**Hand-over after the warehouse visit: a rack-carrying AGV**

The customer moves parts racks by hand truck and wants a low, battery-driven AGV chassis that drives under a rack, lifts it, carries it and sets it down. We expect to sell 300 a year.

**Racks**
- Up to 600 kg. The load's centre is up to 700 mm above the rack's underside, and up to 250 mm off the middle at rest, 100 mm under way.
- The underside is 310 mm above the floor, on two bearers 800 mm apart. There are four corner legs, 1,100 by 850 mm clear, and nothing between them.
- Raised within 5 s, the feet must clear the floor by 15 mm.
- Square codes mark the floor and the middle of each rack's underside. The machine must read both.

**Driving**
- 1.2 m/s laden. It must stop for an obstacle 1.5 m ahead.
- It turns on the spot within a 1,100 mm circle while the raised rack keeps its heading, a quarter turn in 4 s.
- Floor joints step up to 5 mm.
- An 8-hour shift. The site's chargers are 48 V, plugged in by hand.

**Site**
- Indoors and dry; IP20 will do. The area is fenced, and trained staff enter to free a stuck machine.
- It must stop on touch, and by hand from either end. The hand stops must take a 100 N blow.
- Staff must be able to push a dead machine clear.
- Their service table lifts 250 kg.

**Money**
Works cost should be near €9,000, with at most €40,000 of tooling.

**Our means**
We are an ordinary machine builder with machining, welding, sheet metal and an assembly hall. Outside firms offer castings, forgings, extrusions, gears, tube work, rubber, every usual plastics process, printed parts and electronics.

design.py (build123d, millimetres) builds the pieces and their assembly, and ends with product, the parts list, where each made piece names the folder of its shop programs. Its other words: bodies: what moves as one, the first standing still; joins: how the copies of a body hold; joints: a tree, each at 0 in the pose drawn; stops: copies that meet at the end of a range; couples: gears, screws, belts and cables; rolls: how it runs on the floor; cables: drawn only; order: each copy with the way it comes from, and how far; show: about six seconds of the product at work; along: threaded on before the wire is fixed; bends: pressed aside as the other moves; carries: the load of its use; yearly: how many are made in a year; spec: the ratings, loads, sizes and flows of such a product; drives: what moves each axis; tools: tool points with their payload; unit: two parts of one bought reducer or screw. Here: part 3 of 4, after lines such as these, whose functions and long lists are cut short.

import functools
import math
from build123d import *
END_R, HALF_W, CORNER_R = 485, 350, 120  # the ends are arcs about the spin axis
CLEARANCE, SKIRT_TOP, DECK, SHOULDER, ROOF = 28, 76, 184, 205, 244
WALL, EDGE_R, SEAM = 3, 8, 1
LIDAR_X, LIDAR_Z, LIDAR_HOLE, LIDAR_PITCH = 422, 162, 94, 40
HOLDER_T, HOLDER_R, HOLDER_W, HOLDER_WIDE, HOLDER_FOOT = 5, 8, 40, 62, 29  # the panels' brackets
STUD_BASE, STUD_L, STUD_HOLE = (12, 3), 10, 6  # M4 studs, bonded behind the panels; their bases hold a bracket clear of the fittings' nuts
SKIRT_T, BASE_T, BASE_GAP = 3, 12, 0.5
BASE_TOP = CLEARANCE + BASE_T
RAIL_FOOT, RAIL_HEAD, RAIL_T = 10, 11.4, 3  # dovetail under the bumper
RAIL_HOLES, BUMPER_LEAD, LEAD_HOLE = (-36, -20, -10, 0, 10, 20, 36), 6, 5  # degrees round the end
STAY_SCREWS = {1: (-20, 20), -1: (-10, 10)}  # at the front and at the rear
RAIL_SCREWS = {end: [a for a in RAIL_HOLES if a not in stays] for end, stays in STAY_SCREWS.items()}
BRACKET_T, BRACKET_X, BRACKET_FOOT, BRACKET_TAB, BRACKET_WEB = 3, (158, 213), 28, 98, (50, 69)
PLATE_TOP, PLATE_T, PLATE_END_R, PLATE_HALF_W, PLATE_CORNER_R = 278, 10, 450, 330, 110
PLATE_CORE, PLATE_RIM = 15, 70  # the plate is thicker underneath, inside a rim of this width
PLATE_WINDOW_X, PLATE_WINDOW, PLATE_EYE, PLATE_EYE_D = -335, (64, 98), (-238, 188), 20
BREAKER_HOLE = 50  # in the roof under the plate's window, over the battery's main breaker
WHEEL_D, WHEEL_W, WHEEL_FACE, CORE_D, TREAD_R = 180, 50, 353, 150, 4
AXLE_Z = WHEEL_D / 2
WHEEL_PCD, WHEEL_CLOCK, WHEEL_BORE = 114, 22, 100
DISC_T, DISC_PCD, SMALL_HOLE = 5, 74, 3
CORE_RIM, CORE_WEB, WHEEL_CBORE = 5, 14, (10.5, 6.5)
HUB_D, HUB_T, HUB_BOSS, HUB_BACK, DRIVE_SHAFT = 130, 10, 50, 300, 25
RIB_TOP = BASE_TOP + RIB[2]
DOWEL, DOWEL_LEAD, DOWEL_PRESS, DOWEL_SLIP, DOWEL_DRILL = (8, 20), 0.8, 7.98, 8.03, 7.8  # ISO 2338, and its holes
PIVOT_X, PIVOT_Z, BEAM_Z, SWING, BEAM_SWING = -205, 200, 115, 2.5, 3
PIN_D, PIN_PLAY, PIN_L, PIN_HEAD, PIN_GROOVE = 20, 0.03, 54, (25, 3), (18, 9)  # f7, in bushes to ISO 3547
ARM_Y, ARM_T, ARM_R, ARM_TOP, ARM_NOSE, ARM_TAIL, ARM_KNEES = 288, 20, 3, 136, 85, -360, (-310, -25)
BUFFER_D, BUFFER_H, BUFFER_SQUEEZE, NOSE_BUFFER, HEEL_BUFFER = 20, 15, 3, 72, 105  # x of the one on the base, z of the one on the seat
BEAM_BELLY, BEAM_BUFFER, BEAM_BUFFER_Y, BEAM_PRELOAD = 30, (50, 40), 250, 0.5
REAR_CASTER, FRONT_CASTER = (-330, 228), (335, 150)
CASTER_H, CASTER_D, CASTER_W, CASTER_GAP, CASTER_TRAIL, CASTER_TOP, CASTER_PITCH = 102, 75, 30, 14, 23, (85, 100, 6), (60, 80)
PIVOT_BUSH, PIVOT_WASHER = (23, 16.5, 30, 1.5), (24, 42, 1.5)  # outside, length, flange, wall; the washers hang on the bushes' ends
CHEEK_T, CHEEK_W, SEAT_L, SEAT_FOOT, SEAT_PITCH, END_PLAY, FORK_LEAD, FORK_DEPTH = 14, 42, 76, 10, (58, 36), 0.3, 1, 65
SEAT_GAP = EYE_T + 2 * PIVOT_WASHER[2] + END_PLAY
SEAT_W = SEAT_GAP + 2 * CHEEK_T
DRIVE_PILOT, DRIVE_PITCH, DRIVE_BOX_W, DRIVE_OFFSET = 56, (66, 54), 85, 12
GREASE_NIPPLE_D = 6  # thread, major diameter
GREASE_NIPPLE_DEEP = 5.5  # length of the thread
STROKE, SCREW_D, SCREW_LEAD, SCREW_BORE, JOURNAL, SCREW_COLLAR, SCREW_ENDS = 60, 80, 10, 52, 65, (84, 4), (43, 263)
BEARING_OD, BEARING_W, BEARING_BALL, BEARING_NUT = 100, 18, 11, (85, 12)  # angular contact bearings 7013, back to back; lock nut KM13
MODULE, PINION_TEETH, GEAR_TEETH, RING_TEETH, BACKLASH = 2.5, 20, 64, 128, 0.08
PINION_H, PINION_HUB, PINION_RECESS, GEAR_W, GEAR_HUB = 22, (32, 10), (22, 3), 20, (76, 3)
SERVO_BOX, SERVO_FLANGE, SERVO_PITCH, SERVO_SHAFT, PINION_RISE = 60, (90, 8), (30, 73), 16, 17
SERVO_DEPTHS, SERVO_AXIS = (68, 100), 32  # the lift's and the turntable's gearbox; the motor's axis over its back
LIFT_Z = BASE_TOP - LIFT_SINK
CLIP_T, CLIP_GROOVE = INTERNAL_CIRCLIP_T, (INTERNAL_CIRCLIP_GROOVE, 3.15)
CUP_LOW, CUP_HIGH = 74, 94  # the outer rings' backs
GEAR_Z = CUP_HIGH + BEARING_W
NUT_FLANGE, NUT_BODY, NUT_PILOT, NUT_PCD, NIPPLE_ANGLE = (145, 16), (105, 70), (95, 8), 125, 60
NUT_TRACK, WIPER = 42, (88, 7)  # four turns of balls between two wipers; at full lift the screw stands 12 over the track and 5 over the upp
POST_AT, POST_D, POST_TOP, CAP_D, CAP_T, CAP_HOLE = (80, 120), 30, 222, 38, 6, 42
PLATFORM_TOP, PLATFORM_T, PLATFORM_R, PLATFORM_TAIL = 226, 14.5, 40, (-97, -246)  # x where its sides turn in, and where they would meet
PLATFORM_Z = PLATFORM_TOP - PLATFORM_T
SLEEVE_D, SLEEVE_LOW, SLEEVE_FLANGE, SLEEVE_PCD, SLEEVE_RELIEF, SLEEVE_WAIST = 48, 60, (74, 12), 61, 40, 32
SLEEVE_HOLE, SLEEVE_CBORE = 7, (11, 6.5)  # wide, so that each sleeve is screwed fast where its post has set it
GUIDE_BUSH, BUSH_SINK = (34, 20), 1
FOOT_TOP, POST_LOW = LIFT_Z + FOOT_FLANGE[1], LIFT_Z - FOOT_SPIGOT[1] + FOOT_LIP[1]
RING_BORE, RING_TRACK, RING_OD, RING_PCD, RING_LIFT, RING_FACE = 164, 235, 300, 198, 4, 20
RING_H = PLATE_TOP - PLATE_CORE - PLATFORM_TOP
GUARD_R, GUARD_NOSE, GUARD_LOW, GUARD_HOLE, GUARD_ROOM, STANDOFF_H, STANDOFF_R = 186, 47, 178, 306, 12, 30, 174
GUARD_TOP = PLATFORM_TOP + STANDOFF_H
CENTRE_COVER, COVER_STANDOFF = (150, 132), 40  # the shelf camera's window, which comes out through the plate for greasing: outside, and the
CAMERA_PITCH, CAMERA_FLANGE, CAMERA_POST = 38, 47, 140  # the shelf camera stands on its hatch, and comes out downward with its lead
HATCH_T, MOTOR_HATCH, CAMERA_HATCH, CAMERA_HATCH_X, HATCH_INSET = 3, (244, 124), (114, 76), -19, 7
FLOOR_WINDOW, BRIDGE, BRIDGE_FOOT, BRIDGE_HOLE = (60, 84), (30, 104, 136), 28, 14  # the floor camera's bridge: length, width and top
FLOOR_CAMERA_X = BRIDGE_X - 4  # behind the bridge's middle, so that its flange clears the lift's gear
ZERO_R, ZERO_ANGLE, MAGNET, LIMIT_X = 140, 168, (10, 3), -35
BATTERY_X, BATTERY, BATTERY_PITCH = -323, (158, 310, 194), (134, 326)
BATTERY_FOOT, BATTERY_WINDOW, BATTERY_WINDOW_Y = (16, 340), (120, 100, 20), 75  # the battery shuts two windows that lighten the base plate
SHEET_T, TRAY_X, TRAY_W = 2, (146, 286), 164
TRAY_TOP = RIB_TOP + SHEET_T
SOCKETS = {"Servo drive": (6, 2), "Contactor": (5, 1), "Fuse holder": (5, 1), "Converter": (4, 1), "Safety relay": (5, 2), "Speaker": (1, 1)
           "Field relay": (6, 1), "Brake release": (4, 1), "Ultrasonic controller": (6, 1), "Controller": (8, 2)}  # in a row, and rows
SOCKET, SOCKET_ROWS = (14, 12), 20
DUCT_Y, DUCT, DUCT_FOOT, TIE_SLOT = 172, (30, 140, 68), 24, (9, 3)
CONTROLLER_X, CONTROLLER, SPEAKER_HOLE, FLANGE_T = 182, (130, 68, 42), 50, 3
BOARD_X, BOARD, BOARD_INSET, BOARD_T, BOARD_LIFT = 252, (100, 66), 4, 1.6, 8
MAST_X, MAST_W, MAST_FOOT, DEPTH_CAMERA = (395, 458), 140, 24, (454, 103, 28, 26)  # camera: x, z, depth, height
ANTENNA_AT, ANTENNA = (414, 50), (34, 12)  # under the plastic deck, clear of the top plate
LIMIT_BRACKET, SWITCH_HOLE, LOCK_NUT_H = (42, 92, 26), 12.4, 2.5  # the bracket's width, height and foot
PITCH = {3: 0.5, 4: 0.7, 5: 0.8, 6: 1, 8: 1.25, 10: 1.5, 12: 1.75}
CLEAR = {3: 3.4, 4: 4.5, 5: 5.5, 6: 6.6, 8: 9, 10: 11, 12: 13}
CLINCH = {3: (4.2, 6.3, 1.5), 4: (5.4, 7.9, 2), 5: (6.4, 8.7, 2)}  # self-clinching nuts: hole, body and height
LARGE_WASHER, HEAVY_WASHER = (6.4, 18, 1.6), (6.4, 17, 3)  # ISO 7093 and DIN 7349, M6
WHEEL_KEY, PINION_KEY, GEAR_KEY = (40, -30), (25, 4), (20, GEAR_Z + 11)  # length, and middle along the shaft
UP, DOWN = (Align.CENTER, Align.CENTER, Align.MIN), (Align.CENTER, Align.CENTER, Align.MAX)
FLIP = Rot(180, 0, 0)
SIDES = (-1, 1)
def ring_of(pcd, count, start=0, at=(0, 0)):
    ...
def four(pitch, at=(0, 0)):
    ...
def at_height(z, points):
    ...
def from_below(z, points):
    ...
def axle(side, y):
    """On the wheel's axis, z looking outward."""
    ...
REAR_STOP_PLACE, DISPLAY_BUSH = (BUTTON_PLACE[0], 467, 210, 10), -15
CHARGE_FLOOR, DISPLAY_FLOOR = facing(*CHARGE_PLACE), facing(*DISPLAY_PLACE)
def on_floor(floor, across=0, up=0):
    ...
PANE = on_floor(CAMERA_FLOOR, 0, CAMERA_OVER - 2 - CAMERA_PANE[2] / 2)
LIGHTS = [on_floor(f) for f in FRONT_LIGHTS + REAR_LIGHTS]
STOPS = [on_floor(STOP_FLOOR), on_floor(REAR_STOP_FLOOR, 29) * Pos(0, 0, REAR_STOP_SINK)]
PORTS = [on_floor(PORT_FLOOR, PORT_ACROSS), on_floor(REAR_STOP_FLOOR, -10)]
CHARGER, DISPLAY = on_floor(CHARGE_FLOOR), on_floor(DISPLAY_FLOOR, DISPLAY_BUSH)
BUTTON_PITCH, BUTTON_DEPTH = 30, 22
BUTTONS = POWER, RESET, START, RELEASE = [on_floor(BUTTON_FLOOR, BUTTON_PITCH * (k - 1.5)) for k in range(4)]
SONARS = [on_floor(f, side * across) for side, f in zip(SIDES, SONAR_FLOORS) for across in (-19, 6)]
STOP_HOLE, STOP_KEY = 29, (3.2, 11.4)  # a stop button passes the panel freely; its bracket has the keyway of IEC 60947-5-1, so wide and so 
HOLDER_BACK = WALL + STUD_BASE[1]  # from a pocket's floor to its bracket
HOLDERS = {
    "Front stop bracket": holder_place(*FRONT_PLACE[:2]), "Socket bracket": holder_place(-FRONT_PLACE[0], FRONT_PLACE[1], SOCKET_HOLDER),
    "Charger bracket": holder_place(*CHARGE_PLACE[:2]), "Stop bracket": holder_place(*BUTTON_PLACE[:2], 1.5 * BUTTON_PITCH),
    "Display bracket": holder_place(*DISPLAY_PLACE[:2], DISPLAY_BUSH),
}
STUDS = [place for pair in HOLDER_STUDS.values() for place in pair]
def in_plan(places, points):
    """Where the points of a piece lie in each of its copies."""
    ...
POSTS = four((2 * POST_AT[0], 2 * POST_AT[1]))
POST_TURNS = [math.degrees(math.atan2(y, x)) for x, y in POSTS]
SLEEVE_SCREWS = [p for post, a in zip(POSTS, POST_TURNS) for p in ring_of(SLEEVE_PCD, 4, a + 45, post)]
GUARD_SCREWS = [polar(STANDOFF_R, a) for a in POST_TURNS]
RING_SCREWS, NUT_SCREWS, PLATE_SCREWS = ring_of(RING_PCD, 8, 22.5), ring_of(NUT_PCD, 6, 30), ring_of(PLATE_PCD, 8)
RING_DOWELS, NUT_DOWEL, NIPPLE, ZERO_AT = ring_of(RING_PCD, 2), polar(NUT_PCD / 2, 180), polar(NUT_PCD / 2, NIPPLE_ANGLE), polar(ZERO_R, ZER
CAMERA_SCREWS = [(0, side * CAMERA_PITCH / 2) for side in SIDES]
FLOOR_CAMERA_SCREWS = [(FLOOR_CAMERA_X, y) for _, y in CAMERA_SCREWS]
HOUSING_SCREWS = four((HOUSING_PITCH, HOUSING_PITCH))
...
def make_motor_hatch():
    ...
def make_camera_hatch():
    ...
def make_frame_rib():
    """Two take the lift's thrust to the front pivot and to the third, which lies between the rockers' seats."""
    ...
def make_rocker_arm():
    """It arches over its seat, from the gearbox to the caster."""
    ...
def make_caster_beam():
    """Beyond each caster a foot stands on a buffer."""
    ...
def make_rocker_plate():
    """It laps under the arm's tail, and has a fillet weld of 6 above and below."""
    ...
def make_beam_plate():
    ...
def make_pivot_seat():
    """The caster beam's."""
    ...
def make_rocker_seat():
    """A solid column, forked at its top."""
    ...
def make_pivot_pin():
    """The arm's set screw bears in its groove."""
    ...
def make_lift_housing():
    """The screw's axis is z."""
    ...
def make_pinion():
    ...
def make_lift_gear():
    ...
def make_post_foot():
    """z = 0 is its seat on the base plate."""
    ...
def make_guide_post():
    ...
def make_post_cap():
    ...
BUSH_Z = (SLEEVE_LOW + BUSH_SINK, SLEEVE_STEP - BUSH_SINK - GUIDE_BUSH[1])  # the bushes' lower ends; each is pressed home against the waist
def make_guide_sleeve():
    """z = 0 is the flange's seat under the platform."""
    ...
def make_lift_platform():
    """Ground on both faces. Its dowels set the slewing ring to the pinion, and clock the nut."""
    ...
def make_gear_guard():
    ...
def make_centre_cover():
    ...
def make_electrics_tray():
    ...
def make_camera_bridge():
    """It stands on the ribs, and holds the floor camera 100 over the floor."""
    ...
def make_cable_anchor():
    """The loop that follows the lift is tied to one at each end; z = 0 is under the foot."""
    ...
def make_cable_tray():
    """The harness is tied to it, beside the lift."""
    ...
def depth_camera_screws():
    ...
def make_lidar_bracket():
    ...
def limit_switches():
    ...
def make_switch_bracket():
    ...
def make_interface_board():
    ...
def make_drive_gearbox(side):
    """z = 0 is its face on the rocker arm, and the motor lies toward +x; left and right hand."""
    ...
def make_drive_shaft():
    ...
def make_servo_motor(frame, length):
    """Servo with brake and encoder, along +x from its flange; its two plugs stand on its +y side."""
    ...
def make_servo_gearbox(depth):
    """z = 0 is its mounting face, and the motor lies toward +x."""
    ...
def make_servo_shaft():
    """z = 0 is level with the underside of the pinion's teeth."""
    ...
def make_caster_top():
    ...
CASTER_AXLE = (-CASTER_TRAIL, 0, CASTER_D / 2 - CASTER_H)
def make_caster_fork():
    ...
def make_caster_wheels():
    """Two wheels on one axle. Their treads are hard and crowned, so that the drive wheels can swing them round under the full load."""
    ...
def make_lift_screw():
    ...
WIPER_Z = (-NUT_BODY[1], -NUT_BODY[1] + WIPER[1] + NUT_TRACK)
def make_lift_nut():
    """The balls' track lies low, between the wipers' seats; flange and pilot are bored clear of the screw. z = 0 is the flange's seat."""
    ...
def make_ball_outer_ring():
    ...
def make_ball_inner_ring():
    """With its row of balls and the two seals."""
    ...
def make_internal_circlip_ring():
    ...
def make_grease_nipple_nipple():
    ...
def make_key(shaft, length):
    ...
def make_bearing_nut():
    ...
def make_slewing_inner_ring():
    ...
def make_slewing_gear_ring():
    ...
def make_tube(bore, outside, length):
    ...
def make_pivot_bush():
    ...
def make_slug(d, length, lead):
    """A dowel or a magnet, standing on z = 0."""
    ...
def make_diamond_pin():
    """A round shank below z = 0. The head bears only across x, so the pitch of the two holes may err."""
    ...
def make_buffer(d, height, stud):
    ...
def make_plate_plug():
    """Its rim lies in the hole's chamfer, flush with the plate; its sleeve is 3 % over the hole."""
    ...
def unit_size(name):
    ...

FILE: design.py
def unit_socket(name, k, row=0):
    """The middle of a cased unit's k-th socket in a row."""
    size, (count, rows) = unit_size(name), SOCKETS[name]
    return (k - (count - 1) / 2) * (size[0] - 24) / count, (row - (rows - 1) / 2) * SOCKET_ROWS, size[2] + SOCKET[1] / 2


def make_cased_unit(name, fins=0):
    """A case on a flange with four holes, with keyed sockets on top."""
    size = length, width, height = unit_size(name)
    count, rows = SOCKETS[name]
    with BuildPart() as unit:
        Box(length, width, FLANGE_T, align=UP)
        with BuildSketch():
            RectangleRounded(length - 20, width, 3)
        extrude(amount=height)
        with Locations(*unit_holes(size)):
            Hole(CLEAR[4] / 2)
        with Locations(*[unit_socket(name, k, row) for k in range(count) for row in range(rows)]):
            Box((length - 24) / count - 2, *SOCKET)
        if fins:
            with Locations(*[(0, side * (width / 2 - 5 - 7 * k), height) for side in SIDES for k in range(fins)]):
                Box(length - 30, 3, 8, mode=Mode.SUBTRACT)
    return unit.part


BATTERY_SOCKETS = {  # each looks out of the case
    **{name: Location((BATTERY[0] / 2, y, z), (0, 90, 0)) for name, y, z in (("plus", -110, 95), ("minus", -110, 115), ("data", -135, 95))},
    **{name: Location((-30, side * BATTERY[1] / 2, z), (-90 * side, 0, 0)) for name, side, z in (("charge plus", 1, 95), ("charge minus", 1, 115), ("on-off", -1, 115))},
}

def make_battery():
    with BuildPart() as battery:
        with BuildSketch():
            RectangleRounded(*BATTERY[:2], 6)
        extrude(amount=BATTERY[2])
        with GridLocations(BATTERY_PITCH[0], 0, 2, 1):
            Box(*BATTERY_FOOT, FLANGE_T, align=UP)
        with GridLocations(*BATTERY_PITCH, 2, 2):
            Hole(CLEAR[6] / 2)
        with Locations(*BATTERY_SOCKETS.values()):
            Box(16, 16, 8, align=UP)
        with Locations((PLATE_WINDOW_X - BATTERY_X, 0, BATTERY[2])):  # the main breaker's toggle, in its well
            Box(36, 32, 12, align=DOWN, mode=Mode.SUBTRACT)
            Box(6, 26, 12, align=DOWN)
    return battery.part


def make_lidar():
    with BuildPart() as lidar:
        with BuildSketch():
            RectangleRounded(50, 50, 4)
        extrude(amount=28)
        with Locations((0, 0, 28)):
            Cylinder(24, 6, align=UP)
            with GridLocations(42, 42, 2, 2):
                Cylinder(3.5, 6, align=UP)
        with Locations((0, 0, 34)):
            Cone(22.5, 20.5, 36, align=UP)
            with GridLocations(42, 42, 2, 2):
                Cylinder(2, 2, mode=Mode.SUBTRACT)  # the window's screws
        fillet(lidar.edges().sort_by(Axis.Z)[-1], 3)
        with GridLocations(LIDAR_PITCH, LIDAR_PITCH, 2, 2):
            Cylinder(1.5, 8, align=UP, mode=Mode.SUBTRACT)
    return lidar.part


def make_depth_camera():
    with BuildPart() as camera:
        Box(DEPTH_CAMERA[2], MAST_W, DEPTH_CAMERA[3])
        fillet(camera.edges().filter_by(Axis.Y), 2)
        with Locations(*[Location((DEPTH_CAMERA[2] / 2, y, 0), (0, 90, 0)) for y in (-30, 0, 30)]):
            Cylinder(5, 2, mode=Mode.SUBTRACT)
        with Locations(*[Pos(-DEPTH_CAMERA[0], 0, -DEPTH_CAMERA[1]) * p for p in depth_camera_screws()]):
            Cylinder(1.5, 10, align=DOWN, mode=Mode.SUBTRACT)
    return camera.part


def make_code_camera():
    with BuildPart() as camera:
        Cylinder(CAMERA_FLANGE / 2, FLANGE_T, align=UP)
        Box(29, 29, 28, align=UP)
        Cylinder(10, 34, align=UP)
        with Locations(*CAMERA_SCREWS):
            Hole(CLEAR[4] / 2)
    return camera.part


def make_proximity_switch():
    """M12 barrel; z = 0 is 18 behind its sensing face."""
    return turned((0, 18), (6, 18), (6, -27), (3, -27), (3, -32), (0, -32))


def make_lock_nut(d, flats):
    with BuildPart() as nut:
        with BuildSketch():
            RegularPolygon(flats / 2, 6, major_radius=False)
        extrude(amount=LOCK_NUT_H)
        with Locations((0, 0, LOCK_NUT_H / 2)):
            Cone(0.48 * flats + 1.73 * LOCK_NUT_H, 0.48 * flats, LOCK_NUT_H, mode=Mode.INTERSECT)
            Cylinder(d / 2, LOCK_NUT_H, mode=Mode.SUBTRACT)
    return nut.part


def barrel(head, head_h, thread, depth):
    """A fitting for a round hole: the head seats on z = 0."""
    return turned((0, head_h), (head / 2 - 0.8, head_h), (head / 2, head_h - 0.8), (head / 2, 0), (thread / 2, 0), (thread / 2, -14), (thread / 2 - 1, -14), (thread / 2 - 1, -depth), (0, -depth))


def make_stop_body():
    """z = 0 is its seat on the bracket; a lug keeps it from turning."""
    with BuildPart() as body:
        add(barrel(26, HOLDER_BACK + 3, 22, 34 - HOLDER_BACK))
        with Locations((0, -STOP_KEY[1])):
            Cylinder(STOP_KEY[0] / 2 - 0.1, 2, align=DOWN)
    return body.part


def make_stop_head():
    with BuildPart() as head:
        with Locations((0, 0, 7)):
            Cylinder(15, 11, align=UP)
        fillet(head.edges().sort_by(Axis.Z)[-1], 6)
        with Locations((0, 0, 3)):
            Cylinder(9, 4, align=UP)
        with BuildSketch(Plane.XY.offset(18)):
            for a in (0, 120, 240):
                SlotArc(CenterArc((0, 0), 6.5, a, 70), 1.2)  # arrows: twist to release
        extrude(amount=-0.5, mode=Mode.SUBTRACT)
    return head.part


def make_push_button():
    with BuildPart() as button:
        add(barrel(17, 10, 16, BUTTON_DEPTH))
        Cone(11, 9.5, 7, align=UP)
        with Locations((0, 0, 9)):
            add(make_tube(10, 12, 2), mode=Mode.SUBTRACT)
    return button.part


def make_sonar():
    with BuildPart() as sonar:
        add(barrel(21, 2, 16, 24))
        with Locations((0, 0, 2)):
            Cylinder(8, 2, mode=Mode.SUBTRACT)
    return sonar.part


def make_sonar_face():
    return turned((0, 1), (8, 1), (8, 2), (0, 2))


def make_panel_socket():
    with BuildPart() as socket:
        add(barrel(29, 4, 22, 22))
        with Locations((0, 0, 4)):
            Cylinder(9, 6, align=DOWN, mode=Mode.SUBTRACT)
    return socket.part


def make_socket_cap():
    with BuildPart() as cap:
        with Locations((0, 0, 4)):
            Cylinder(12, 4, align=UP)
            Cylinder(9.3, 4, align=DOWN)
            with Locations((0, 8, 1)):
                Box(6, 9, 3, align=(Align.CENTER, Align.MIN, Align.MIN))  # the cap's strap
    return cap.part


def make_display():
    with BuildPart() as display:
        with Locations((DISPLAY_BUSH, 0)):
            add(barrel(26, 2, 22, 24))
        with BuildSketch():
            RectangleRounded(105, 67, 2)
        extrude(amount=4)
        with Locations((0, 0, 4)):
            Box(95, 54, 2, mode=Mode.SUBTRACT)
    return display.part


def make_display_glass():
    with BuildPart() as glass:
        with Locations((0, 0, 3)):
            Box(95, 54, 0.8, align=UP)
    return glass.part


def make_charging_socket():
    with BuildPart() as socket:
        add(barrel(26, 2, 22, 26))
        with BuildSketch():
            RectangleRounded(56, 28, 4)
        extrude(amount=6)
        with Locations((-15, 0, 6), (15, 0, 6)):
            Cylinder(5, 8, mode=Mode.SUBTRACT)
    return socket.part


def hexagon_bar(flats, height):
    with BuildPart() as bar:
        Cylinder(0.59 * flats, height, align=UP)
        chamfer(bar.edges().filter_by(GeomType.CIRCLE), 0.08 * flats)
        with BuildSketch():
            RegularPolygon(flats / 2, 6, major_radius=False, rotation=30)
        extrude(amount=height, mode=Mode.INTERSECT)
    return bar.part


def make_standoff(d, flats, height, stud=0):
    """Without a stud it is tapped at both ends."""
    undercut = 1.5 * PITCH[d]
    with BuildPart() as standoff:
        add(hexagon_bar(flats, height))
        with Locations((0, 0, height), *([] if stud else [FLIP])):
            Cylinder(d / 2, 2.5 * d, align=DOWN, mode=Mode.SUBTRACT)
        if stud:
            Cylinder(d / 2 - 0.65 * PITCH[d], undercut, align=DOWN)
            with Locations((0, 0, -undercut)):
                Cylinder(d / 2, stud - undercut, align=DOWN)
            chamfer(standoff.edges().group_by(Axis.Z)[0], 0.6 * PITCH[d])
    return standoff.part


def make_panel_stud():
    """z = 0 is the face that is bonded."""
    (base, high), end = STUD_BASE, STUD_BASE[1] + STUD_L
    return turned((0, 0), (base / 2, 0), (base / 2, high), (2, high), (2, end - 0.4), (1.6, end), (0, end))


def make_stud_nut():
    with BuildPart() as nut:
        add(hexagon_bar(7, 4.5))
        add(turned((0, 0), (5, 0), (5, 0.8), (3, 1.6), (0, 1.6)))
        Hole(2)
    return nut.part


def make_clinch_nut(d):
    """The body stands on z = 0, and the shank goes down into the sheet."""
    hole, body, height = CLINCH[d]
    return turned((d / 2, -0.9), (hole / 2, -0.9), (hole / 2, 0), (body / 2, 0), (body / 2, height), (d / 2, height))


def make_grommet(hole, bore, length):
    """A collar on z = 0, and a sleeve that is 3 % over its hole."""
    return turned((bore / 2, -length), (0.515 * hole, -length), (0.515 * hole, 0), (hole / 2 + 2, 0), (hole / 2 + 2, 1.5), (bore / 2, 1.5))


def socket_head(profile, top, key):
    with BuildPart() as screw:
        add(turned(*profile))
        with BuildSketch(Plane.XY.offset(top)):
            RegularPolygon(key / 2, 6, major_radius=False)
        extrude(amount=-0.55 * key, mode=Mode.SUBTRACT)
    return screw.part


def shank(d, length):
    return [(d / 2, 0.1 * d - length), (0.4 * d, -length), (0, -length)]


@functools.cache
def make_screw(name):
    """A screw by its standard and size; z = 0 is the face that bears, or the top of a countersunk or set screw."""
    standard, size = name.split()
    d, length = (float(v) for v in size.lstrip("M").split("x"))
    if standard == "ISO4762":
        head, key = {3: (5.5, 2.5), 4: (7, 3), 5: (8.5, 4), 6: (10, 5), 8: (13, 6)}[d]
        return socket_head([(0, d), (head / 2 - 0.1 * d, d), (head / 2, 0.9 * d), (head / 2, 0), (d / 2, 0), *shank(d, length)], d, key)
    if standard == "ISO7380":
        head, key = {4: (7.6, 2.5), 5: (9.5, 3), 6: (10.5, 4), 8: (14, 5)}[d]
        return socket_head([(0, 0.55 * d), (0.38 * d, 0.55 * d), (0.4 * head, 0.3 * d), (head / 2, 0.08 * d), (head / 2, 0), (d / 2, 0), *shank(d, length)], 0.55 * d, key)
    if standard == "ISO4026":
        return socket_head([(0, 0), (d / 2, 0), (d / 2, 0.6 - length), (d / 2 - 0.6, -length), (0, -length)], 0, d / 2)
    if standard == "ISO10642":
        return socket_head([(0, 0), (1.12 * d, 0), (d / 2, -0.62 * d), *shank(d, length)], 0, {3: 2, 4: 2.5, 5: 3, 6: 4, 8: 5, 10: 6, 12: 8}[d])
    return turned((0, 2.4), (1.8, 2.4), (2.75, 1.4), (2.75, 0), (d / 2, 0), (d / 2, 2.3 - length), (0.3, -length), (0, -length))


SCREWS = {
    "Seat screw": "ISO4762 M8x20", "Caster screw": "ISO7380 M8x16", "Caster plate screw": "ISO10642 M8x30", "Gearbox screw": "ISO4762 M8x35",
    "Wheel screw": "ISO4762 M6x16", "Disc screw": "ISO10642 M5x16", "Axle screw": "ISO10642 M6x20", "Housing screw": "ISO10642 M8x30",
    "Servo screw": "ISO4762 M5x20", "Pinion screw": "ISO7380 M6x12", "Post screw": "ISO4762 M6x25", "Cap screw": "ISO10642 M8x20",
    "Sleeve screw": "ISO4762 M6x20", "Nut screw": "ISO10642 M8x30", "Ring screw": "ISO4762 M8x35", "Plate screw": "ISO10642 M10x30",
    "Guard screw": "ISO7380 M4x10", "Camera screw": "ISO4762 M4x10", "Unit screw": "ISO4762 M4x10", "Foot screw": "ISO4762 M6x12",
    "Small screw": "ISO4762 M3x6", "Skirt screw": "ISO10642 M5x10", "Cover screw": "ISO7380 M5x10", "Rail screw": "ISO10642 M3x6",
    "Stay screw": "ISO10642 M3x12", "Rib screw": "ISO10642 M8x30", "Bracket screw": "ISO4762 M6x16", "Set screw": "ISO4026 M8x12",
    "Anchor screw": "ISO4762 M4x10", "Hatch screw": "ISO10642 M4x10", "Trim screw": "TAPPING 2.9x9.5",
}
# Liquid thread lock cracks ABS and polycarbonate, so the screws that touch them have a nylon patch.
LOCKS = {name: "nylon patch" if name in ("Cover screw", "Guard screw", "Unit screw", "Small screw") else "thread lock" for name, size in SCREWS.items() if size.startswith("ISO")}


def screws(name, places):
    return [place * make_screw(SCREWS[name]) for place in places]


def round_axis(place, points, z=0):
    return [place * Pos(x, y, z) for x, y in points]


def copies_of(piece, places):
    return [place * piece for place in places]


# ---- Where things stand
WHEELS = [axle(side, WHEEL_FACE) for side in SIDES]
DRIVES = [axle(side, ARM_Y - ARM_T / 2) for side in SIDES]
DRIVE_MOTORS = [Location((65, side * (ARM_Y - ARM_T / 2 - DRIVE_BOX_W / 2), AXLE_Z + DRIVE_OFFSET), (90, 0, 0)) for side in SIDES]
PINS = [p * Pos(0, 0, z - BASE_TOP) * Rot(90, 0, 0) for p, z in zip(PIVOTS, (PIVOT_Z, PIVOT_Z, BEAM_Z))]
CASTER_PLATES = [Pos(x, y, CASTER_H) * Rot(0, 0, 180 * (y < 0)) for x, y in CASTERS]
SERVO_MOTORS = [box * Pos(45, 0, SERVO_AXIS - depth) * FLIP for box, depth in zip(SERVO_BOXES, SERVO_DEPTHS)]
DRIVE_MOTOR, SERVO_MOTOR = (80, 165), (60, 125)  # frame and length
PINIONS = [Pos(box.position) * Pos(0, 0, PINION_RISE) * Rot(0, 0, 180 / PINION_TEETH) for box in SERVO_BOXES]
BEARINGS = [Pos(0, 0, CUP_HIGH), Pos(0, 0, CUP_LOW) * FLIP]
PIN_ENDS = [p * turn for p in PINS for turn in (Rot(0, 0, 0), FLIP)]
CODE_CAMERAS = [Pos(0, 0, CLEARANCE + CAMERA_POST), Pos(FLOOR_CAMERA_X, 0, BRIDGE[2] - SHEET_T) * FLIP]
ENDS = [Rot(0, 0, 0), Rot(0, 0, 180)]
ARCHES = [Rot(0, 0, a) * axle(-1, HALF_W - SKIRT_T) for a in (0, 180)]
BEHIND, ON_BRACKET = (Pos(0, 0, -depth) * FLIP for depth in (WALL, HOLDER_BACK + HOLDER_T))
BUMPER_GROMMETS = [end * rail_holes([BUMPER_LEAD], END_R - SKIRT_T)[0] * FLIP for end in ENDS]
ZERO_SWITCH = Pos(*ZERO_AT, PLATFORM_TOP + LOCK_NUT_H - 18)
FEET = {  # what the foot screws hold: the height of their seats, and their places
    "side brackets": (BASE_TOP + BRACKET_T, BRACKET_SCREWS), "battery": (BASE_TOP + FLANGE_T, BATTERY_SCREWS), "electrics tray": (TRAY_TOP, TRAY_SCREWS),
    "camera bridge": (RIB_TOP + SHEET_T, BRIDGE_SCREWS), "lidar bracket": (BASE_TOP + SHEET_T, MAST_SCREWS), "switch bracket": (BASE_TOP + SHEET_T, LIMIT_SCREWS),
    "cable trays": (BASE_TOP + SHEET_T, DUCT_SCREWS), "stays": (BASE_TOP + BRACKET_T, STAY_FEET),
}

if __name__ == "__main__":
    assembly = Compound(children=[
        Pos(0, 0, CLEARANCE) * make_base_plate(),  # Base plate-1
        *copies_of(make_frame_rib(), RIBS),  # Frame rib
        *screws("Rib screw", from_below(CLEARANCE, FRAME_SCREWS)),  # Rib screw, thread lock
        *copies_of(make_slug(*DOWEL, DOWEL_LEAD), [p * Pos(0, 0, -DOWEL[1] / 2) for p in ROUND_PINS]),  # Dowel
        *copies_of(make_diamond_pin(), DIAMOND_PINS),  # Diamond pin
        *copies_of(make_rocker_seat(), PIVOTS[:2]),  # Rocker seat
        PIVOTS[2] * make_pivot_seat(),  # Pivot seat-1
        *copies_of(make_pivot_bush(), [p * Pos(0, 0, SEAT_W / 2) for p in PIN_ENDS]),  # Pivot bush
        *copies_of(make_tube(*PIVOT_WASHER), [p * Pos(0, 0, SEAT_GAP / 2 - PIVOT_WASHER[2]) for p in PIN_ENDS]),  # Thrust washer
        *copies_of(make_pivot_pin(), PINS),  # Pivot pin
        *screws("Set screw", [Pos(p.position) * Pos(0, 0, PIN_GROOVE[0] / 2 + 12) for p in PINS]),  # Set screw, thread lock
        *screws("Seat screw", at_height(BASE_TOP + SEAT_FOOT, SEAT_SCREWS)),  # Seat screw, thread lock
        *copies_of(make_buffer(BUFFER_D, BUFFER_H, 6), BUFFERS),  # Rubber buffer
        *copies_of(make_buffer(*BEAM_BUFFER, 10), at_height(BASE_TOP, BEAM_BUFFERS)),  # Beam buffer
        *copies_of(make_rocker_arm(), [Location((0, side * ARM_Y, 0), (90, 0, 0)) for side in SIDES]),  # Rocker arm
        Pos(FRONT_CASTER[0], 0, 0) * Rot(90, 90, 0) * make_caster_beam(),  # Caster beam-1
        *copies_of(make_rocker_plate(), CASTER_PLATES[:2]),  # Rocker plate
        *copies_of(make_beam_plate(), CASTER_PLATES[2:]),  # Beam plate
        *screws("Caster plate screw", from_below(CASTER_H, in_plan(CASTER_PLATES[2:], BEAM_PLATE_SCREWS))),  # Caster plate screw, thread lock
        *copies_of(make_caster_top(), at_height(CASTER_H, CASTERS)),  # Caster top
        *copies_of(make_caster_fork(), at_height(CASTER_H, CASTERS)),  # Caster fork
        *copies_of(make_caster_wheels(), [p * Pos(*CASTER_AXLE) for p in at_height(CASTER_H, CASTERS)]),  # Caster wheel
        *screws("Caster screw", from_below(CASTER_H - CASTER_TOP[2], [p for at in CASTERS for p in four(CASTER_PITCH, at)])),  # Caster screw, thread lock
        DRIVES[0] * make_drive_gearbox(-1),  # Right drive gearbox-1
        DRIVES[1] * make_drive_gearbox(1),  # Left drive gearbox-1
        DRIVE_MOTORS[0] * make_servo_motor(*DRIVE_MOTOR),  # Right drive motor-1
        DRIVE_MOTORS[1] * make_servo_motor(*DRIVE_MOTOR),  # Left drive motor-1
        WHEELS[0] * make_drive_shaft(),  # Right drive shaft-1
        WHEELS[1] * make_drive_shaft(),  # Left drive shaft-1
        *screws("Gearbox screw", [q for p in DRIVES for q in round_axis(p, four(DRIVE_PITCH), ARM_T)]),  # Gearbox screw, thread lock
        *copies_of(make_key(DRIVE_SHAFT, WHEEL_KEY[0]), [p * key_place(DRIVE_SHAFT, WHEEL_KEY[1]) for p in WHEELS]),  # Wheel key
        *copies_of(make_wheel_hub(), WHEELS),  # Wheel hub
        *copies_of(make_wheel_core(), WHEELS),  # Wheel core
        *copies_of(make_tread(), WHEELS),  # Wheel tread
        *copies_of(make_face_disc(), WHEELS),  # Face disc
        *screws("Wheel screw", [q for p in WHEELS for q in round_axis(p, ring_of(WHEEL_PCD, 6, WHEEL_CLOCK), -WHEEL_CBORE[1])]),  # Wheel screw, thread lock
        *screws("Disc screw", [q for p in WHEELS for q in round_axis(p, ring_of(DISC_PCD, 4, 45))]),  # Disc screw, thread lock
        *screws("Axle screw", WHEELS),  # Axle screw, thread lock
        Pos(0, 0, LIFT_Z) * make_lift_housing(),  # Lift housing-1
        *screws("Housing screw", from_below(CLEARANCE, HOUSING_SCREWS)),  # Housing screw, thread lock
        *copies_of(make_internal_circlip_ring(), [p * Pos(0, 0, -CLIP_T) for p in BEARINGS]),  # Circlip
        *copies_of(make_ball_outer_ring(), BEARINGS),  # Ball bearing outer ring
        *copies_of(make_ball_inner_ring(), BEARINGS),  # Ball bearing inner ring
        make_lift_screw(),  # Lift screw-1
        Pos(0, 0, PLATFORM_Z) * make_lift_nut(),  # Lift nut-1
        *copies_of(make_tube(SCREW_D + 0.2, *WIPER), [Pos(0, 0, PLATFORM_Z + z) for z in WIPER_Z]),  # Nut wiper
        Pos(0, 0, CUP_LOW - BEARING_W) * make_bearing_nut(),  # Bearing lock nut-1
        key_place(JOURNAL, GEAR_KEY[1]) * make_key(JOURNAL, GEAR_KEY[0]),  # Gear key-1
        Pos(0, 0, GEAR_Z) * make_lift_gear(),  # Lift gear-1
        LIFT_BOX * make_servo_gearbox(SERVO_DEPTHS[0]),  # Lift gearbox-1
        SERVO_MOTORS[0] * make_servo_motor(*SERVO_MOTOR),  # Lift motor-1
        PINIONS[0] * make_servo_shaft(),  # Lift output shaft-1
        TURN_BOX * make_servo_gearbox(SERVO_DEPTHS[1]),  # Turntable gearbox-1
        SERVO_MOTORS[1] * make_servo_motor(*SERVO_MOTOR),  # Turntable motor-1
        PINIONS[1] * make_servo_shaft(),  # Turntable output shaft-1
        *screws("Servo screw", [p * FLIP for box in SERVO_BOXES for p in round_axis(box, SERVO_SCREWS, -SERVO_FLANGE[1])]),  # Servo screw, thread lock
        *copies_of(make_key(SERVO_SHAFT, PINION_KEY[0]), [p * key_place(SERVO_SHAFT, PINION_KEY[1]) for p in PINIONS]),  # Pinion key
        *copies_of(make_pinion(), PINIONS),  # Pinion
        *copies_of(make_tube(*LARGE_WASHER), [p * Pos(0, 0, PINION_H - PINION_RECESS[1]) for p in PINIONS]),  # Pinion washer
        *screws("Pinion screw", [p * Pos(0, 0, PINION_H - PINION_RECESS[1] + LARGE_WASHER[2]) for p in PINIONS]),  # Pinion screw, thread lock
        *copies_of(make_post_foot(), at_height(LIFT_Z, POSTS)),  # Post foot
        *copies_of(make_guide_post(), at_height(POST_LOW, POSTS)),  # Guide post
        *screws("Post screw", at_height(FOOT_TOP, POST_SCREWS)),  # Post screw, thread lock
        *copies_of(make_tube(POST_D - 1, SLEEVE_D, SLEEVE_LOW - FOOT_TOP), at_height(FOOT_TOP, POSTS)),  # Buffer ring
        *copies_of(make_post_cap(), at_height(POST_TOP, POSTS)),  # Post cap
        *screws("Cap screw", at_height(POST_TOP + CAP_T, POSTS)),  # Cap screw, thread lock
        Pos(0, 0, PLATFORM_Z) * make_lift_platform(),  # Lift platform-1
        *copies_of(make_guide_sleeve(), [p * Rot(0, 0, a) for p, a in zip(at_height(PLATFORM_Z, POSTS), POST_TURNS)]),  # Guide sleeve
        *copies_of(make_tube(POST_D + 0.08, *GUIDE_BUSH), [p for z in BUSH_Z for p in at_height(z, POSTS)]),  # Guide bush
        *screws("Sleeve screw", at_height(PLATFORM_TOP - SLEEVE_CBORE[1], SLEEVE_SCREWS)),  # Sleeve screw, thread lock
        *screws("Nut screw", at_height(PLATFORM_TOP, NUT_SCREWS)),  # Nut screw, thread lock
        Pos(*NIPPLE, PLATFORM_TOP) * make_grease_nipple_nipple(),  # Grease nipple-1
        Pos(0, 0, PLATFORM_TOP) * make_slewing_inner_ring(),  # Slewing bearing inner ring-1
        Pos(0, 0, PLATFORM_TOP) * make_slewing_gear_ring(),  # Slewing bearing gear ring-1
        Pos(*ZERO_AT, PLATFORM_TOP + RING_LIFT) * make_slug(*MAGNET, 0.2),  # Zero magnet-1
        *screws("Ring screw", at_height(PLATFORM_TOP + RING_H - RING_LIFT - 10, RING_SCREWS)),  # Ring screw, thread lock
        *copies_of(make_standoff(4, 7, STANDOFF_H, 8), at_height(PLATFORM_TOP, GUARD_SCREWS)),  # Standoff
        *copies_of(make_standoff(4, 7, COVER_STANDOFF, 8), at_height(PLATFORM_TOP, CENTRE_SCREWS)),  # Cover standoff
        Pos(0, 0, GUARD_TOP) * make_gear_guard(),  # Gear guard-1
        Pos(0, 0, PLATFORM_TOP + COVER_STANDOFF) * make_centre_cover(),  # Centre cover-1
        *screws("Guard screw", at_height(GUARD_TOP + WALL, GUARD_SCREWS) + at_height(PLATFORM_TOP + COVER_STANDOFF + WALL, CENTRE_SCREWS)),  # Guard screw, nylon patch
        *copies_of(make_cable_anchor(), ANCHORS),  # Cable anchor
        *screws("Anchor screw", [q for p in ANCHORS for q in round_axis(p, ANCHOR_HOLES, SHEET_T)]),  # Anchor screw, thread lock
        Pos(0, 0, PLATE_TOP - PLATE_CORE) * make_top_plate(),  # Top plate-1
        *copies_of(make_plate_plug(), at_height(PLATE_TOP, PLATE_EYES[2:])),  # Plate plug
        *screws("Plate screw", at_height(PLATE_TOP, PLATE_SCREWS)),  # Plate screw, thread lock
        Pos(0, 0, CLEARANCE - HATCH_T) * make_motor_hatch(),  # Motor hatch-1
        Pos(0, 0, CLEARANCE - HATCH_T) * make_camera_hatch(),  # Camera hatch-1
        *screws("Hatch screw", from_below(CLEARANCE - HATCH_T, MOTOR_HATCH_SCREWS + CAMERA_HATCH_SCREWS + CAMERA_SCREWS)),  # Hatch screw, thread lock
        *copies_of(make_standoff(4, 7, CAMERA_POST), at_height(CLEARANCE, CAMERA_SCREWS)),  # Camera post
        make_camera_bridge(),  # Camera bridge-1
        *copies_of(make_code_camera(), CODE_CAMERAS),  # Code camera
        *screws("Camera screw", [q for p in CODE_CAMERAS for q in round_axis(p, CAMERA_SCREWS, FLANGE_T)]),  # Camera screw, thread lock
        make_switch_bracket(),  # Switch bracket-1
        *copies_of(make_proximity_switch(), limit_switches()),  # Proximity switch
        ZERO_SWITCH * make_proximity_switch(),  # Zero switch-1
        *copies_of(make_lock_nut(12, 15), [*(q for p in limit_switches() for q in (p, p * Pos(0, 0, -SHEET_T) * FLIP)), Pos(*ZERO_AT, PLATFORM_TOP), Pos(*ZERO_AT, PLATFORM_Z) * FLIP]),  # Switch nut
        Pos(BATTERY_X, 0, BASE_TOP) * make_battery(),  # Battery-1
        *copies_of(make_cased_unit("Servo drive", 4), unit_places("Servo drive")),  # Servo drive
        *copies_of(make_cased_unit("Contactor"), unit_places("Contactor")),  # Contactor
        *copies_of(make_cased_unit("Fuse holder"), unit_places("Fuse holder")),  # Fuse holder
        *copies_of(make_cased_unit("Converter", 3), unit_places("Converter")),  # Converter
        *copies_of(make_cased_unit("Safety relay"), unit_places("Safety relay")),  # Safety relay
        *copies_of(make_cased_unit("Field relay"), unit_places("Field relay")),  # Field relay
        *copies_of(make_cased_unit("Brake release"), unit_places("Brake release")),  # Brake release
        *copies_of(make_cased_unit("Speaker"), unit_places("Speaker")),  # Speaker
        *copies_of(make_cased_unit("Ultrasonic controller"), unit_places("Ultrasonic controller")),  # Ultrasonic controller

        make_electrics_tray(),  # Electrics tray-1
        *copies_of(make_cable_tray(), [Pos(0, side * DUCT_Y, 0) * Rot(0, 0, 90) for side in SIDES]),  # Cable tray
        CONTROLLER_PLACE * make_cased_unit("Controller", 2),  # Controller-1
        *screws("Unit screw", at_height(BASE_TOP + FLANGE_T, UNIT_SCREWS) + at_height(TRAY_TOP + FLANGE_T, CONTROLLER_SCREWS)),  # Unit screw, nylon patch
        *copies_of(make_clinch_nut(4), from_below(TRAY_TOP - SHEET_T, CONTROLLER_SCREWS) + at_height(BRIDGE[2], FLOOR_CAMERA_SCREWS)),  # Clinch nut M4
        *copies_of(make_tube(3, CLINCH[3][0], SHEET_T + BOARD_LIFT), at_height(TRAY_TOP - SHEET_T, BOARD_SCREWS)),  # Board standoff
        BOARD_PLACE * make_interface_board(),  # Interface board-1
        make_lidar_bracket(),  # Lidar bracket-1
        Pos(LIDAR_X, 0, LIDAR_Z) * make_lidar(),  # Lidar-1
        *copies_of(barrel(*ANTENNA, 16, 16), at_height(LIDAR_Z, ANTENNAS)),  # Antenna
        Pos(DEPTH_CAMERA[0], 0, DEPTH_CAMERA[1]) * make_depth_camera(),  # Depth camera-1
        *screws("Small screw", at_height(TRAY_TOP + BOARD_LIFT + BOARD_T, BOARD_SCREWS) + from_below(LIDAR_Z - SHEET_T, LIDAR_SCREWS) + depth_camera_screws()),  # Small screw, nylon patch
        *screws("Foot screw", [p for z, points in FEET.values() for p in at_height(z, points)]),  # Foot screw, thread lock
        *copies_of(make_side_bracket(), ENDS[::-1]),  # Side bracket
        *copies_of(make_clinch_nut(5), [turn * p * Pos(0, 0, -SKIRT_T - BRACKET_T) * FLIP for turn in ENDS[::-1] for p in BRACKET_NUTS]),  # Clinch nut M5
        *copies_of(make_arch_trim(), ARCHES),  # Arch trim
        *screws("Trim screw", [q * FLIP for p in ARCHES for q in round_axis(p, arch_screws(), -BRACKET_T)]),  # Trim screw
        *copies_of(make_skirt_stay(), STAYS),  # Skirt stay
        *copies_of(make_clinch_nut(3), [p * STAY_NUT for p in STAYS]),  # Clinch nut M3
        make_front_skirt(),  # Front skirt-1
        ENDS[1] * make_rear_skirt(),  # Rear skirt-1
        *screws("Skirt screw", skirt_screws(1) + skirt_screws(-1)),  # Skirt screw, thread lock
        *copies_of(make_bumper_rail(), ENDS),  # Bumper rail
        *screws("Rail screw", [turn * p for turn, end in zip(ENDS, RAIL_SCREWS) for p in rail_screws(end)]),  # Rail screw, thread lock
        *screws("Stay screw", [end * p for end, angles in zip(ENDS, STAY_SCREWS.values()) for p in rail_holes(angles)]),  # Stay screw, thread lock
        *copies_of(make_grommet(LEAD_HOLE, 3, SKIRT_T + RAIL_T - 0.5), BUMPER_GROMMETS),  # Bumper grommet
        *copies_of(make_bumper(), ENDS),  # Bumper edge
        make_front_cover(),  # Front cover-1
        make_rear_cover(),  # Rear cover-1
        *screws("Cover screw", cover_screws(1) + cover_screws(-1)),  # Cover screw, nylon patch
        Pos(PLATE_WINDOW_X, 0, ROOF) * make_grommet(BREAKER_HOLE, 0, WALL + 1),  # Breaker plug-1
        HOLDERS["Front stop bracket"] * make_front_stop_bracket(),  # Front stop bracket-1
        HOLDERS["Socket bracket"] * make_socket_bracket(),  # Socket bracket-1
        HOLDERS["Charger bracket"] * make_charger_bracket(),  # Charger bracket-1
        HOLDERS["Stop bracket"] * make_stop_bracket(),  # Stop bracket-1
        HOLDERS["Display bracket"] * make_display_bracket(),  # Display bracket-1
        *copies_of(make_tube(*HEAVY_WASHER), at_height(BASE_TOP + HOLDER_T, HOLDER_SCREWS)),  # Bracket washer
        *screws("Bracket screw", at_height(BASE_TOP + HOLDER_T + HEAVY_WASHER[2], HOLDER_SCREWS)),  # Bracket screw, thread lock
        make_front_panel(),  # Front panel-1
        make_rear_panel(),  # Rear panel-1
        *copies_of(make_panel_stud(), [p * BEHIND for p in STUDS]),  # Panel stud
        *copies_of(make_stud_nut(), [p * ON_BRACKET for p in STUDS]),  # Stud nut
        PANE * make_camera_window(),  # Camera window-1
        *copies_of(make_light_board(), LIGHTS),  # Light board
        *copies_of(make_light_lens(), LIGHTS),  # Light lens
        *copies_of(make_stop_body(), [p * Pos(0, 0, -HOLDER_BACK) for p in STOPS]),  # Emergency stop body
        *copies_of(make_stop_head(), STOPS),  # Emergency stop head
        *copies_of(make_push_button(), BUTTONS),  # Push button
        *copies_of(make_sonar(), SONARS),  # Ultrasonic sensor
        *copies_of(make_sonar_face(), SONARS),  # Ultrasonic sensor face
        *copies_of(make_lock_nut(16, 19), [*(p * BEHIND for p in SONARS + BUTTONS), *from_below(LIDAR_Z - SHEET_T, ANTENNAS)]),  # Panel nut M16
        PORTS[0] * make_panel_socket(),  # Service socket-1
        PORTS[1] * make_panel_socket(),  # Pendant socket-1
        *copies_of(make_socket_cap(), PORTS),  # Socket cap
        on_floor(DISPLAY_FLOOR) * make_display(),  # Display-1
        on_floor(DISPLAY_FLOOR) * make_display_glass(),  # Display glass-1
        CHARGER * make_charging_socket(),  # Charging socket-1
        *copies_of(make_lock_nut(22, 26), [*(p * ON_BRACKET for p in STOPS), *(p * BEHIND for p in (PORTS[0], DISPLAY, CHARGER, PORTS[1]))]),  # Panel nut M22
    ])


def made(name, material, finish, **more):
    return {name: {"folder": name.lower().replace(" ", "_"), "material": material, "finish": finish, **more}}


def bought(name, unit, material, finish, grams, threads=()):
    return {name: {"bought": unit, "material": material, "finish": finish, "grams": grams, **({"threads": list(threads)} if threads else {})}}


def thread(d, at, z0, z1, pitch=None, male=False):
    return {"male": male, "d": d, "pitch": pitch or PITCH[d], "from": [*at, z0], "to": [*at, z1]}


def listed(name):
    return f"{name}, {LOCKS[name]}" if name in LOCKS else name


def one(name, number):
    return f"{listed(name)}-{number}"


def named(name, *numbers):
    """Copies of a piece: the first so many, or from one number to another."""
    first, last = (1, *numbers)[-2:]
    return [one(name, k) for k in range(first, last + 1)]


def batch(name, k, count):
    """The k-th set of count copies."""
    return named(name, k * count + 1, (k + 1) * count)


def put(copies, way=(0, 0, 1), travel=60, **more):
    return {"put": [copies] if isinstance(copies, str) else copies, "from": [round(v, 4) for v in way], "travel": travel, **more}


def group(name, steps, way=(0, 0, 1), travel=300):
    return [{"group": name, "steps": steps}, put("@" + name, way, travel)]


def outward(place):
    return Plane(place).z_dir


def hinge(name, on, moves, at, axis, **more):
    return {"name": name, "type": "hinge", "on": on, "moves": moves, "at": list(at), "axis": list(axis), **more}


STEEL, ALLOY, PAINTED, BLACK = "structural steel S355", "aluminium 6061-T6", "dark grey paint", "black plastic"
DRIVE_UNIT = "servo gearmotor 48 V 750 W 2.39 N m 3000 rpm, encoder, brake 3.2 N m, right-angle gearbox 20:1, {} hand"
SERVO_UNIT = "servo gearmotor 48 V 400 W 1.27 N m 3000 rpm, encoder, brake 1.5 N m, right-angle gearbox {}:1 with a 90 mm flange"
CASTER_UNIT = "twin-wheel swivel castor, top plate 100 x 85, holes 80 x 60, 102 high, 75 x 30 crowned polyurethane of 60 Shore D on steel, ball bearings, 400 kg"
SCREW_UNIT = "hollow ball screw 80 x 10, bore 52, with flange nut and wipers, collar and journal machined"
BEARING_UNIT = "sealed angular contact ball bearing 7013, 65 x 100 x 18, greased for life"
RING_UNIT = "four-point ball slewing bearing 164 x 325 x 37, sealed, outer gear module 2.5, 128 teeth"
STOP_UNIT = "low mushroom emergency stop switch, keyed M22 bush for panels of 1 to 6 mm, head 30, twist release, two NC contacts"
HANDS = ("Right", "Left")
UP_WAY, DOWN_WAY = (0, 0, 1), (0, 0, -1)


def barrel_thread(d, across=0):
    return [thread(d, (across, 0), 0, -14, 1, True)]


PIECES = {
    **made("Base plate", STEEL, PAINTED), **made("Pivot seat", ALLOY, "aluminium"), **made("Rocker seat", ALLOY, "aluminium"), **made("Rocker arm", STEEL, "zinc steel"),
    **made("Motor hatch", "aluminium 5052-H32", "aluminium"), **made("Camera hatch", "aluminium 5052-H32", "aluminium"), **made("Camera window", "acrylic", "#3a3a36 plastic"),
    **made("Caster beam", STEEL, "zinc steel"), **made("Rocker plate", STEEL, "zinc steel"), **made("Beam plate", STEEL, "zinc steel"),
    **made("Wheel hub", "steel C45", "blackened steel"), **made("Wheel core", "mild steel S235", "#2b2c2e paint"),
    **made("Wheel tread", "TPU", "#e0701e rubber"),  # polyurethane of 93 Shore A
    **made("Frame rib", STEEL, "zinc steel"), **made("Pivot pin", "alloy steel 42CrMo4", "ground steel"),
    **made("Camera bridge", "steel DC01", "zinc steel"), **made("Cable anchor", "steel DC01", "zinc steel"),
    **{k: v for name in HOLDERS for k, v in made(name, STEEL, "zinc steel").items()},
    **made("Face disc", STEEL, "#2b2c2e paint"), **made("Lift housing", ALLOY, "aluminium"),
    **made("Lift gear", "case-hardening steel 16MnCr5", "blackened steel"), **made("Pinion", "case-hardening steel 16MnCr5", "blackened steel"),
    **made("Post foot", "alloy steel 42CrMo4", "blackened steel"), **made("Centre cover", "acrylic", "clear"), **made("Skirt stay", "mild steel S235", "zinc steel"),
    **made("Guide post", "hardened shaft steel", "ground steel"), **made("Post cap", STEEL, "zinc steel"), **made("Guide sleeve", ALLOY, "aluminium"),
    **made("Lift platform", STEEL, "blackened steel"), **made("Gear guard", "ABS", BLACK), **made("Top plate", ALLOY, "#1c1b1a paint"),
    **made("Switch bracket", "steel DC01", "zinc steel"), **made("Electrics tray", "steel DC01", "zinc steel"), **made("Lidar bracket", "steel DC01", "black paint"),
    **made("Cable tray", "steel DC01", "zinc steel"), **made("Side bracket", "mild steel S235", "black paint"), **made("Arch trim", "ABS", BLACK),
    **made("Front skirt", "aluminium 5052-H32", "aluminium"), **made("Rear skirt", "aluminium 5052-H32", "aluminium"),
    **made("Bumper rail", "aluminium 6063-T6", "aluminium"), **made("Front cover", "ABS", "white paint"), **made("Rear cover", "ABS", "white paint"),
    **made("Front panel", "ABS", BLACK), **made("Rear panel", "ABS", BLACK), **made("Light lens", "acrylic", "clear"),
    **made("Light board", "FR4", "green"), **made("Interface board", "FR4", "green"),
    **{listed(name): {"bought": size} for name, size in SCREWS.items()},
    **{listed(name): {"bought": SCREWS[name], "finish": "blackened steel"} for name in ("Wheel screw", "Disc screw", "Axle screw", "Plate screw")},
    **{listed(name): {"bought": SCREWS[name], "finish": "stainless steel"} for name in ("Skirt screw", "Cover screw")},
    **{f"Clinch nut M{d}": {"bought": f"CLINCH M{d}"} for d in CLINCH}, "Board standoff": {"bought": f"STANDOFF M3x{SHEET_T + BOARD_LIFT}"},
    "Dowel": {"bought": "ISO2338 {}x{}".format(*DOWEL)}, "Zero magnet": {"bought": "MAGNET {}x{}".format(*MAGNET)},
    **bought("Diamond pin", "diamond dowel pin 8 m6 x 20, hardened and ground", "steel", "bright steel", 7),
    **bought("Breaker plug", "rubber blanking plug for a 50 mm hole", "rubber", "black rubber", 13),
    **bought("Grease nipple", "grease nipple M6, DIN 71412 A, straight", "zinc steel", "zinc steel", 3.1, [thread(GREASE_NIPPLE_D, (0, 0), -GREASE_NIPPLE_DEEP, 0, male=True)]),
    **bought("Bumper grommet", "rubber sleeve grommet for a 5 mm hole, bore 3, 5.5 long", "rubber", "black rubber", 0.2),
    **bought("Pivot bush", "flanged composite bush 20 x 23 x 16.5, flange 30", "steel with bronze and PTFE lining", "tin-plated steel", 16),
    **bought("Guide bush", "wrapped composite bush 30 x 34 x 20", "steel with bronze and PTFE lining", "tin-plated steel", 31),
    **bought("Thrust washer", "composite thrust washer 24 x 42 x 1.5", "steel with bronze and PTFE lining", "tin-plated steel", 10),
    **bought("Rubber buffer", "polyurethane bump stop 20 x 15, 90 Shore A, stud M6 x 10", "rubber", "black rubber", 12, [thread(6, (0, 0), 0, -10, male=True)]),
    **bought("Beam buffer", "polyurethane buffer 50 x 40, 90 Shore A, bonded between steel plates, 2 kN/mm, stud M10 x 10", "rubber", "black rubber", 160, [thread(10, (0, 0), 0, -10, male=True)]),
    **bought("Buffer ring", "polyurethane buffer ring 29 x 48 x 5", "rubber", "yellow rubber", 7),  # polyurethane of 90 Shore A
    **bought("Caster top", CASTER_UNIT, "steel", "zinc steel", 550), **bought("Caster fork", CASTER_UNIT, "steel", "zinc steel", 500),
    **bought("Caster wheel", CASTER_UNIT, "polyurethane on steel", "black rubber", 930),
    **{k: v for hand in HANDS for k, v in {
        **bought(f"{hand} drive gearbox", DRIVE_UNIT.format(hand.lower()), "aluminium", "grey paint", 3600, [thread(8, p, 0, -20) for p in four(DRIVE_PITCH)]),
        **bought(f"{hand} drive motor", DRIVE_UNIT.format(hand.lower()), "aluminium", "black paint", 3400),
        **bought(f"{hand} drive shaft", DRIVE_UNIT.format(hand.lower()), "steel", "steel", 700, [thread(6, (0, 0), -DISC_T - 0.3, -DISC_T - 18.3)])}.items()},
    **{k: v for name, ratio, grams in (("Lift", 10, 1500), ("Turntable", 50, 1900)) for k, v in {
        **bought(f"{name} gearbox", SERVO_UNIT.format(ratio), "aluminium", "grey paint", grams),
        **bought(f"{name} motor", SERVO_UNIT.format(ratio), "aluminium", "black paint", 1700),
        **bought(f"{name} output shaft", SERVO_UNIT.format(ratio), "steel", "steel", 130, [thread(6, (0, 0), 18.7, 4.7)])}.items()},
    **bought("Wheel key", "parallel key DIN6885 A 8 x 7 x 40, steel C45", "steel C45", "steel", 17),
    **bought("Gear key", "parallel key DIN6885 A 8 x 7 x 20, steel C45", "steel C45", "steel", 8),
    **bought("Pinion key", "parallel key DIN6885 A 5 x 5 x 25, steel C45", "steel C45", "steel", 5),
    **bought("Pinion washer", "large or penny washer ISO7093 M6, 18 x 1.6, zinc steel", "steel", "zinc steel", 3),
    **bought("Bracket washer", "heavy washer DIN7349 M6, 17 x 3, zinc steel", "steel", "zinc steel", 4.6),
    **bought("Panel stud", "bonding stud M4 x 10 on a 12 x 3 base, for methacrylate adhesive", "stainless steel 304", "stainless steel", 3.5, [thread(4, (0, 0), STUD_BASE[1], STUD_BASE[1] + STUD_L, male=True)]),
    **bought("Stud nut", "serrated flange nut M4, flange 10", "steel", "zinc steel", 1.3, [thread(4, (0, 0), 0, 4.5)]),
    **bought("Plate plug", "flush rubber blanking plug for a 20 mm hole", "rubber", "black rubber", 2),
    **bought("Circlip", "bore circlip DIN 472 100 x 3, groove 103.5 x 3.15", "spring steel", "blackened spring steel", 43.4),
    **bought("Ball bearing outer ring", BEARING_UNIT, "bearing steel 100Cr6", "ground steel", 180),
    **bought("Ball bearing inner ring", BEARING_UNIT, "bearing steel 100Cr6", "ground steel", 260),
    **bought("Bearing lock nut", "self-locking bearing nut KM13, M65 x 2", "steel", "blackened steel", 200, [thread(JOURNAL, (0, 0), 0, -BEARING_NUT[1], 2)]),
    **bought("Lift screw", SCREW_UNIT, "alloy steel 42CrMo4", "ground steel", 3600, [thread(JOURNAL, (0, 0), SCREW_ENDS[0], CUP_LOW - BEARING_W + 2, 2, True)]),
    **bought("Lift nut", SCREW_UNIT, "case-hardening steel 16MnCr5", "ground steel", 2750, [thread(8, p, 0, -NUT_FLANGE[1]) for p in NUT_SCREWS]),
    **bought("Nut wiper", SCREW_UNIT, "pa6", BLACK, 8),
    **bought("Slewing bearing inner ring", RING_UNIT, "alloy steel 42CrMo4", "blackened steel", 5700),
    **bought("Slewing bearing gear ring", RING_UNIT, "alloy steel 42CrMo4", "blackened steel", 8300, [thread(10, p, RING_H, RING_H - 20) for p in PLATE_SCREWS]),
    **{k: v for name, high, grams in (("Standoff", STANDOFF_H, 11), ("Cover standoff", COVER_STANDOFF, 14)) for k, v in bought(
        name, f"male-female hexagon standoff M4 x {high} + 8, 7 across flats, brass", "brass", "brass", grams, [thread(4, (0, 0), -1.05, -8, male=True), thread(4, (0, 0), high, high - 10)]).items()},
    **bought("Camera post", f"female-female hexagon standoff M4 x {CAMERA_POST}, 7 across flats, brass", "brass", "brass", 48, [thread(4, (0, 0), 0, 10), thread(4, (0, 0), CAMERA_POST, CAMERA_POST - 10)]),
    **bought("Code camera", "code reading camera with ring light, Ethernet, 24 V 3 W", "aluminium", "black paint", 90),
    **bought("Proximity switch", "inductive proximity switch M12 x 1, flush, 4 mm on all metals, PNP, 24 V", "nickel brass", "nickel", 28, [thread(12, (0, 0), 18, -27, 1, True)]),
    **bought("Zero switch", "Hall-effect magnetic switch M12 x 1, PNP, 24 V", "nickel brass", "nickel", 28, [thread(12, (0, 0), 18, -27, 1, True)]),
    **bought("Switch nut", "hex lock nut M12x1, 15 across flats, 2.5 high", "brass", "nickel", 1.7, [thread(12, (0, 0), 0, LOCK_NUT_H, 1)]),
    **bought("Battery", "lithium iron phosphate battery 48 V 40 Ah with BMS, protection, thermistor, on-off input, two-pole 63 A main breaker and fused 30 A charge port", "steel", PAINTED, 18000),
    **bought("Servo drive", "twin-axis servo drive 48 V, 2 x 25 A, 60 A peak, CAN in and out with a selectable terminator, quick stop, safe torque off, brake outputs with a supply input and a forced-release input of their own", "aluminium", "black paint", 850),
    **bought("Contactor", "two-pole DC contactor 48 V 100 A with precharge relay and 22 ohm resistor, mirror contact, coil 24 V with suppressor", "pa6", BLACK, 480),
    **bought("Fuse holder", "two-way fuse holder with return bar, fuses 50 A slow and 5 A, 58 V", "pa6", BLACK, 90),
    **bought("Converter", "DC-DC converter 48 V to 24 V 150 W", "aluminium", "aluminium", 420),
    **bought("Safety relay", "two-channel safety relay 24 V for stop buttons and safety edges, with monitored reset, feedback loop and a break contact", "pa6", "yellow plastic", 220),
    **bought("Field relay", "two-channel safety relay 24 V for two sensors, automatic restart, muting input, two outputs, each with instant contacts and contacts delayed by 2 s", "pa6", "yellow plastic", 180),
    **bought("Brake release", "brake release unit 24 V 2 A with its own 0.8 Ah nickel-metal hydride reserve, charger, fuse, 20 s timer, enable input and two outputs", "ABS", BLACK, 380),
    **bought("Speaker", "boxed loudspeaker 8 ohm 5 W", "ABS", BLACK, 140),
    **bought("Ultrasonic controller", "four-channel ultrasonic controller 24 V 2 W, fires its transducers in turn, four PNP outputs and a stop contact", "ABS", BLACK, 70),
    **bought("Antenna", "Wi-Fi puck antenna 2.4 and 5 GHz, M16 bush, with coaxial lead", "ASA", BLACK, 30, barrel_thread(16)),
    **bought("Controller", "navigation controller 24 V 20 W with IMU, Wi-Fi on two antenna sockets, Ethernet, CAN and RS485", "aluminium", "grey paint", 700),
    **bought("Lidar", "scanning lidar 270 degrees, 10 m, Ethernet, field sets chosen by four inputs, two stop-field outputs, 24 V 4 W", "PC", BLACK, 130, [thread(3, p, 0, 8) for p in four((LIDAR_PITCH, LIDAR_PITCH))]),
    **bought("Depth camera", "depth camera, USB, 5 V 2 W", "aluminium", "black paint", 80,
             [{"male": False, "d": 3, "pitch": 0.5, "from": [-4, side * MAST_W / 2, dz], "to": [-4, side * (MAST_W / 2 - 8), dz]} for side in SIDES for dz in (-7, 7)]),
    **bought("Bumper edge", "rubber safety edge 24 x 14, two-channel, cut to length", "rubber EPDM", "black rubber", 360),
    **bought("Emergency stop body", STOP_UNIT, "pa6", BLACK, 25, barrel_thread(22)), **bought("Emergency stop head", STOP_UNIT, "pa6", "red plastic", 7),
    **bought("Push button", "black anodised two-pole momentary push switch, M16 bush, conical bezel 22 x 10 high, 3 A", "aluminium", "black paint", 16, barrel_thread(16)),
    **bought("Ultrasonic sensor", "ultrasonic transducer M16, 40 kHz", "aluminium", "aluminium", 14, barrel_thread(16)),
    **bought("Ultrasonic sensor face", "ultrasonic transducer M16, 40 kHz", "aluminium", "black paint", 1),
    **bought("Service socket", "panel socket M22, Ethernet", "nickel brass", "nickel", 35, barrel_thread(22)),
    **bought("Pendant socket", "panel socket M22, eight poles, for a hand pendant", "pa6", BLACK, 14, barrel_thread(22)),
    **bought("Socket cap", "push-in dust cap with strap for M22 panel sockets", "rubber", "black rubber", 3),
    **bought("Display", "4.3 inch panel display for a 22 mm hole, RS485, 24 V 2 W", "ABS", BLACK, 90, barrel_thread(22, DISPLAY_BUSH)),
    **bought("Display glass", "4.3 inch panel display for a 22 mm hole, RS485, 24 V 2 W", "glass", "grey", 12),
    **bought("Charging socket", "two-pole charging socket 60 V 30 A", "pa6", BLACK, 60, barrel_thread(22)),
    **bought("Panel nut M16", "hex lock nut M16x1, 19 across flats, 2.5 high", "brass", "nickel", 2.6, [thread(16, (0, 0), 0, LOCK_NUT_H, 1)]),
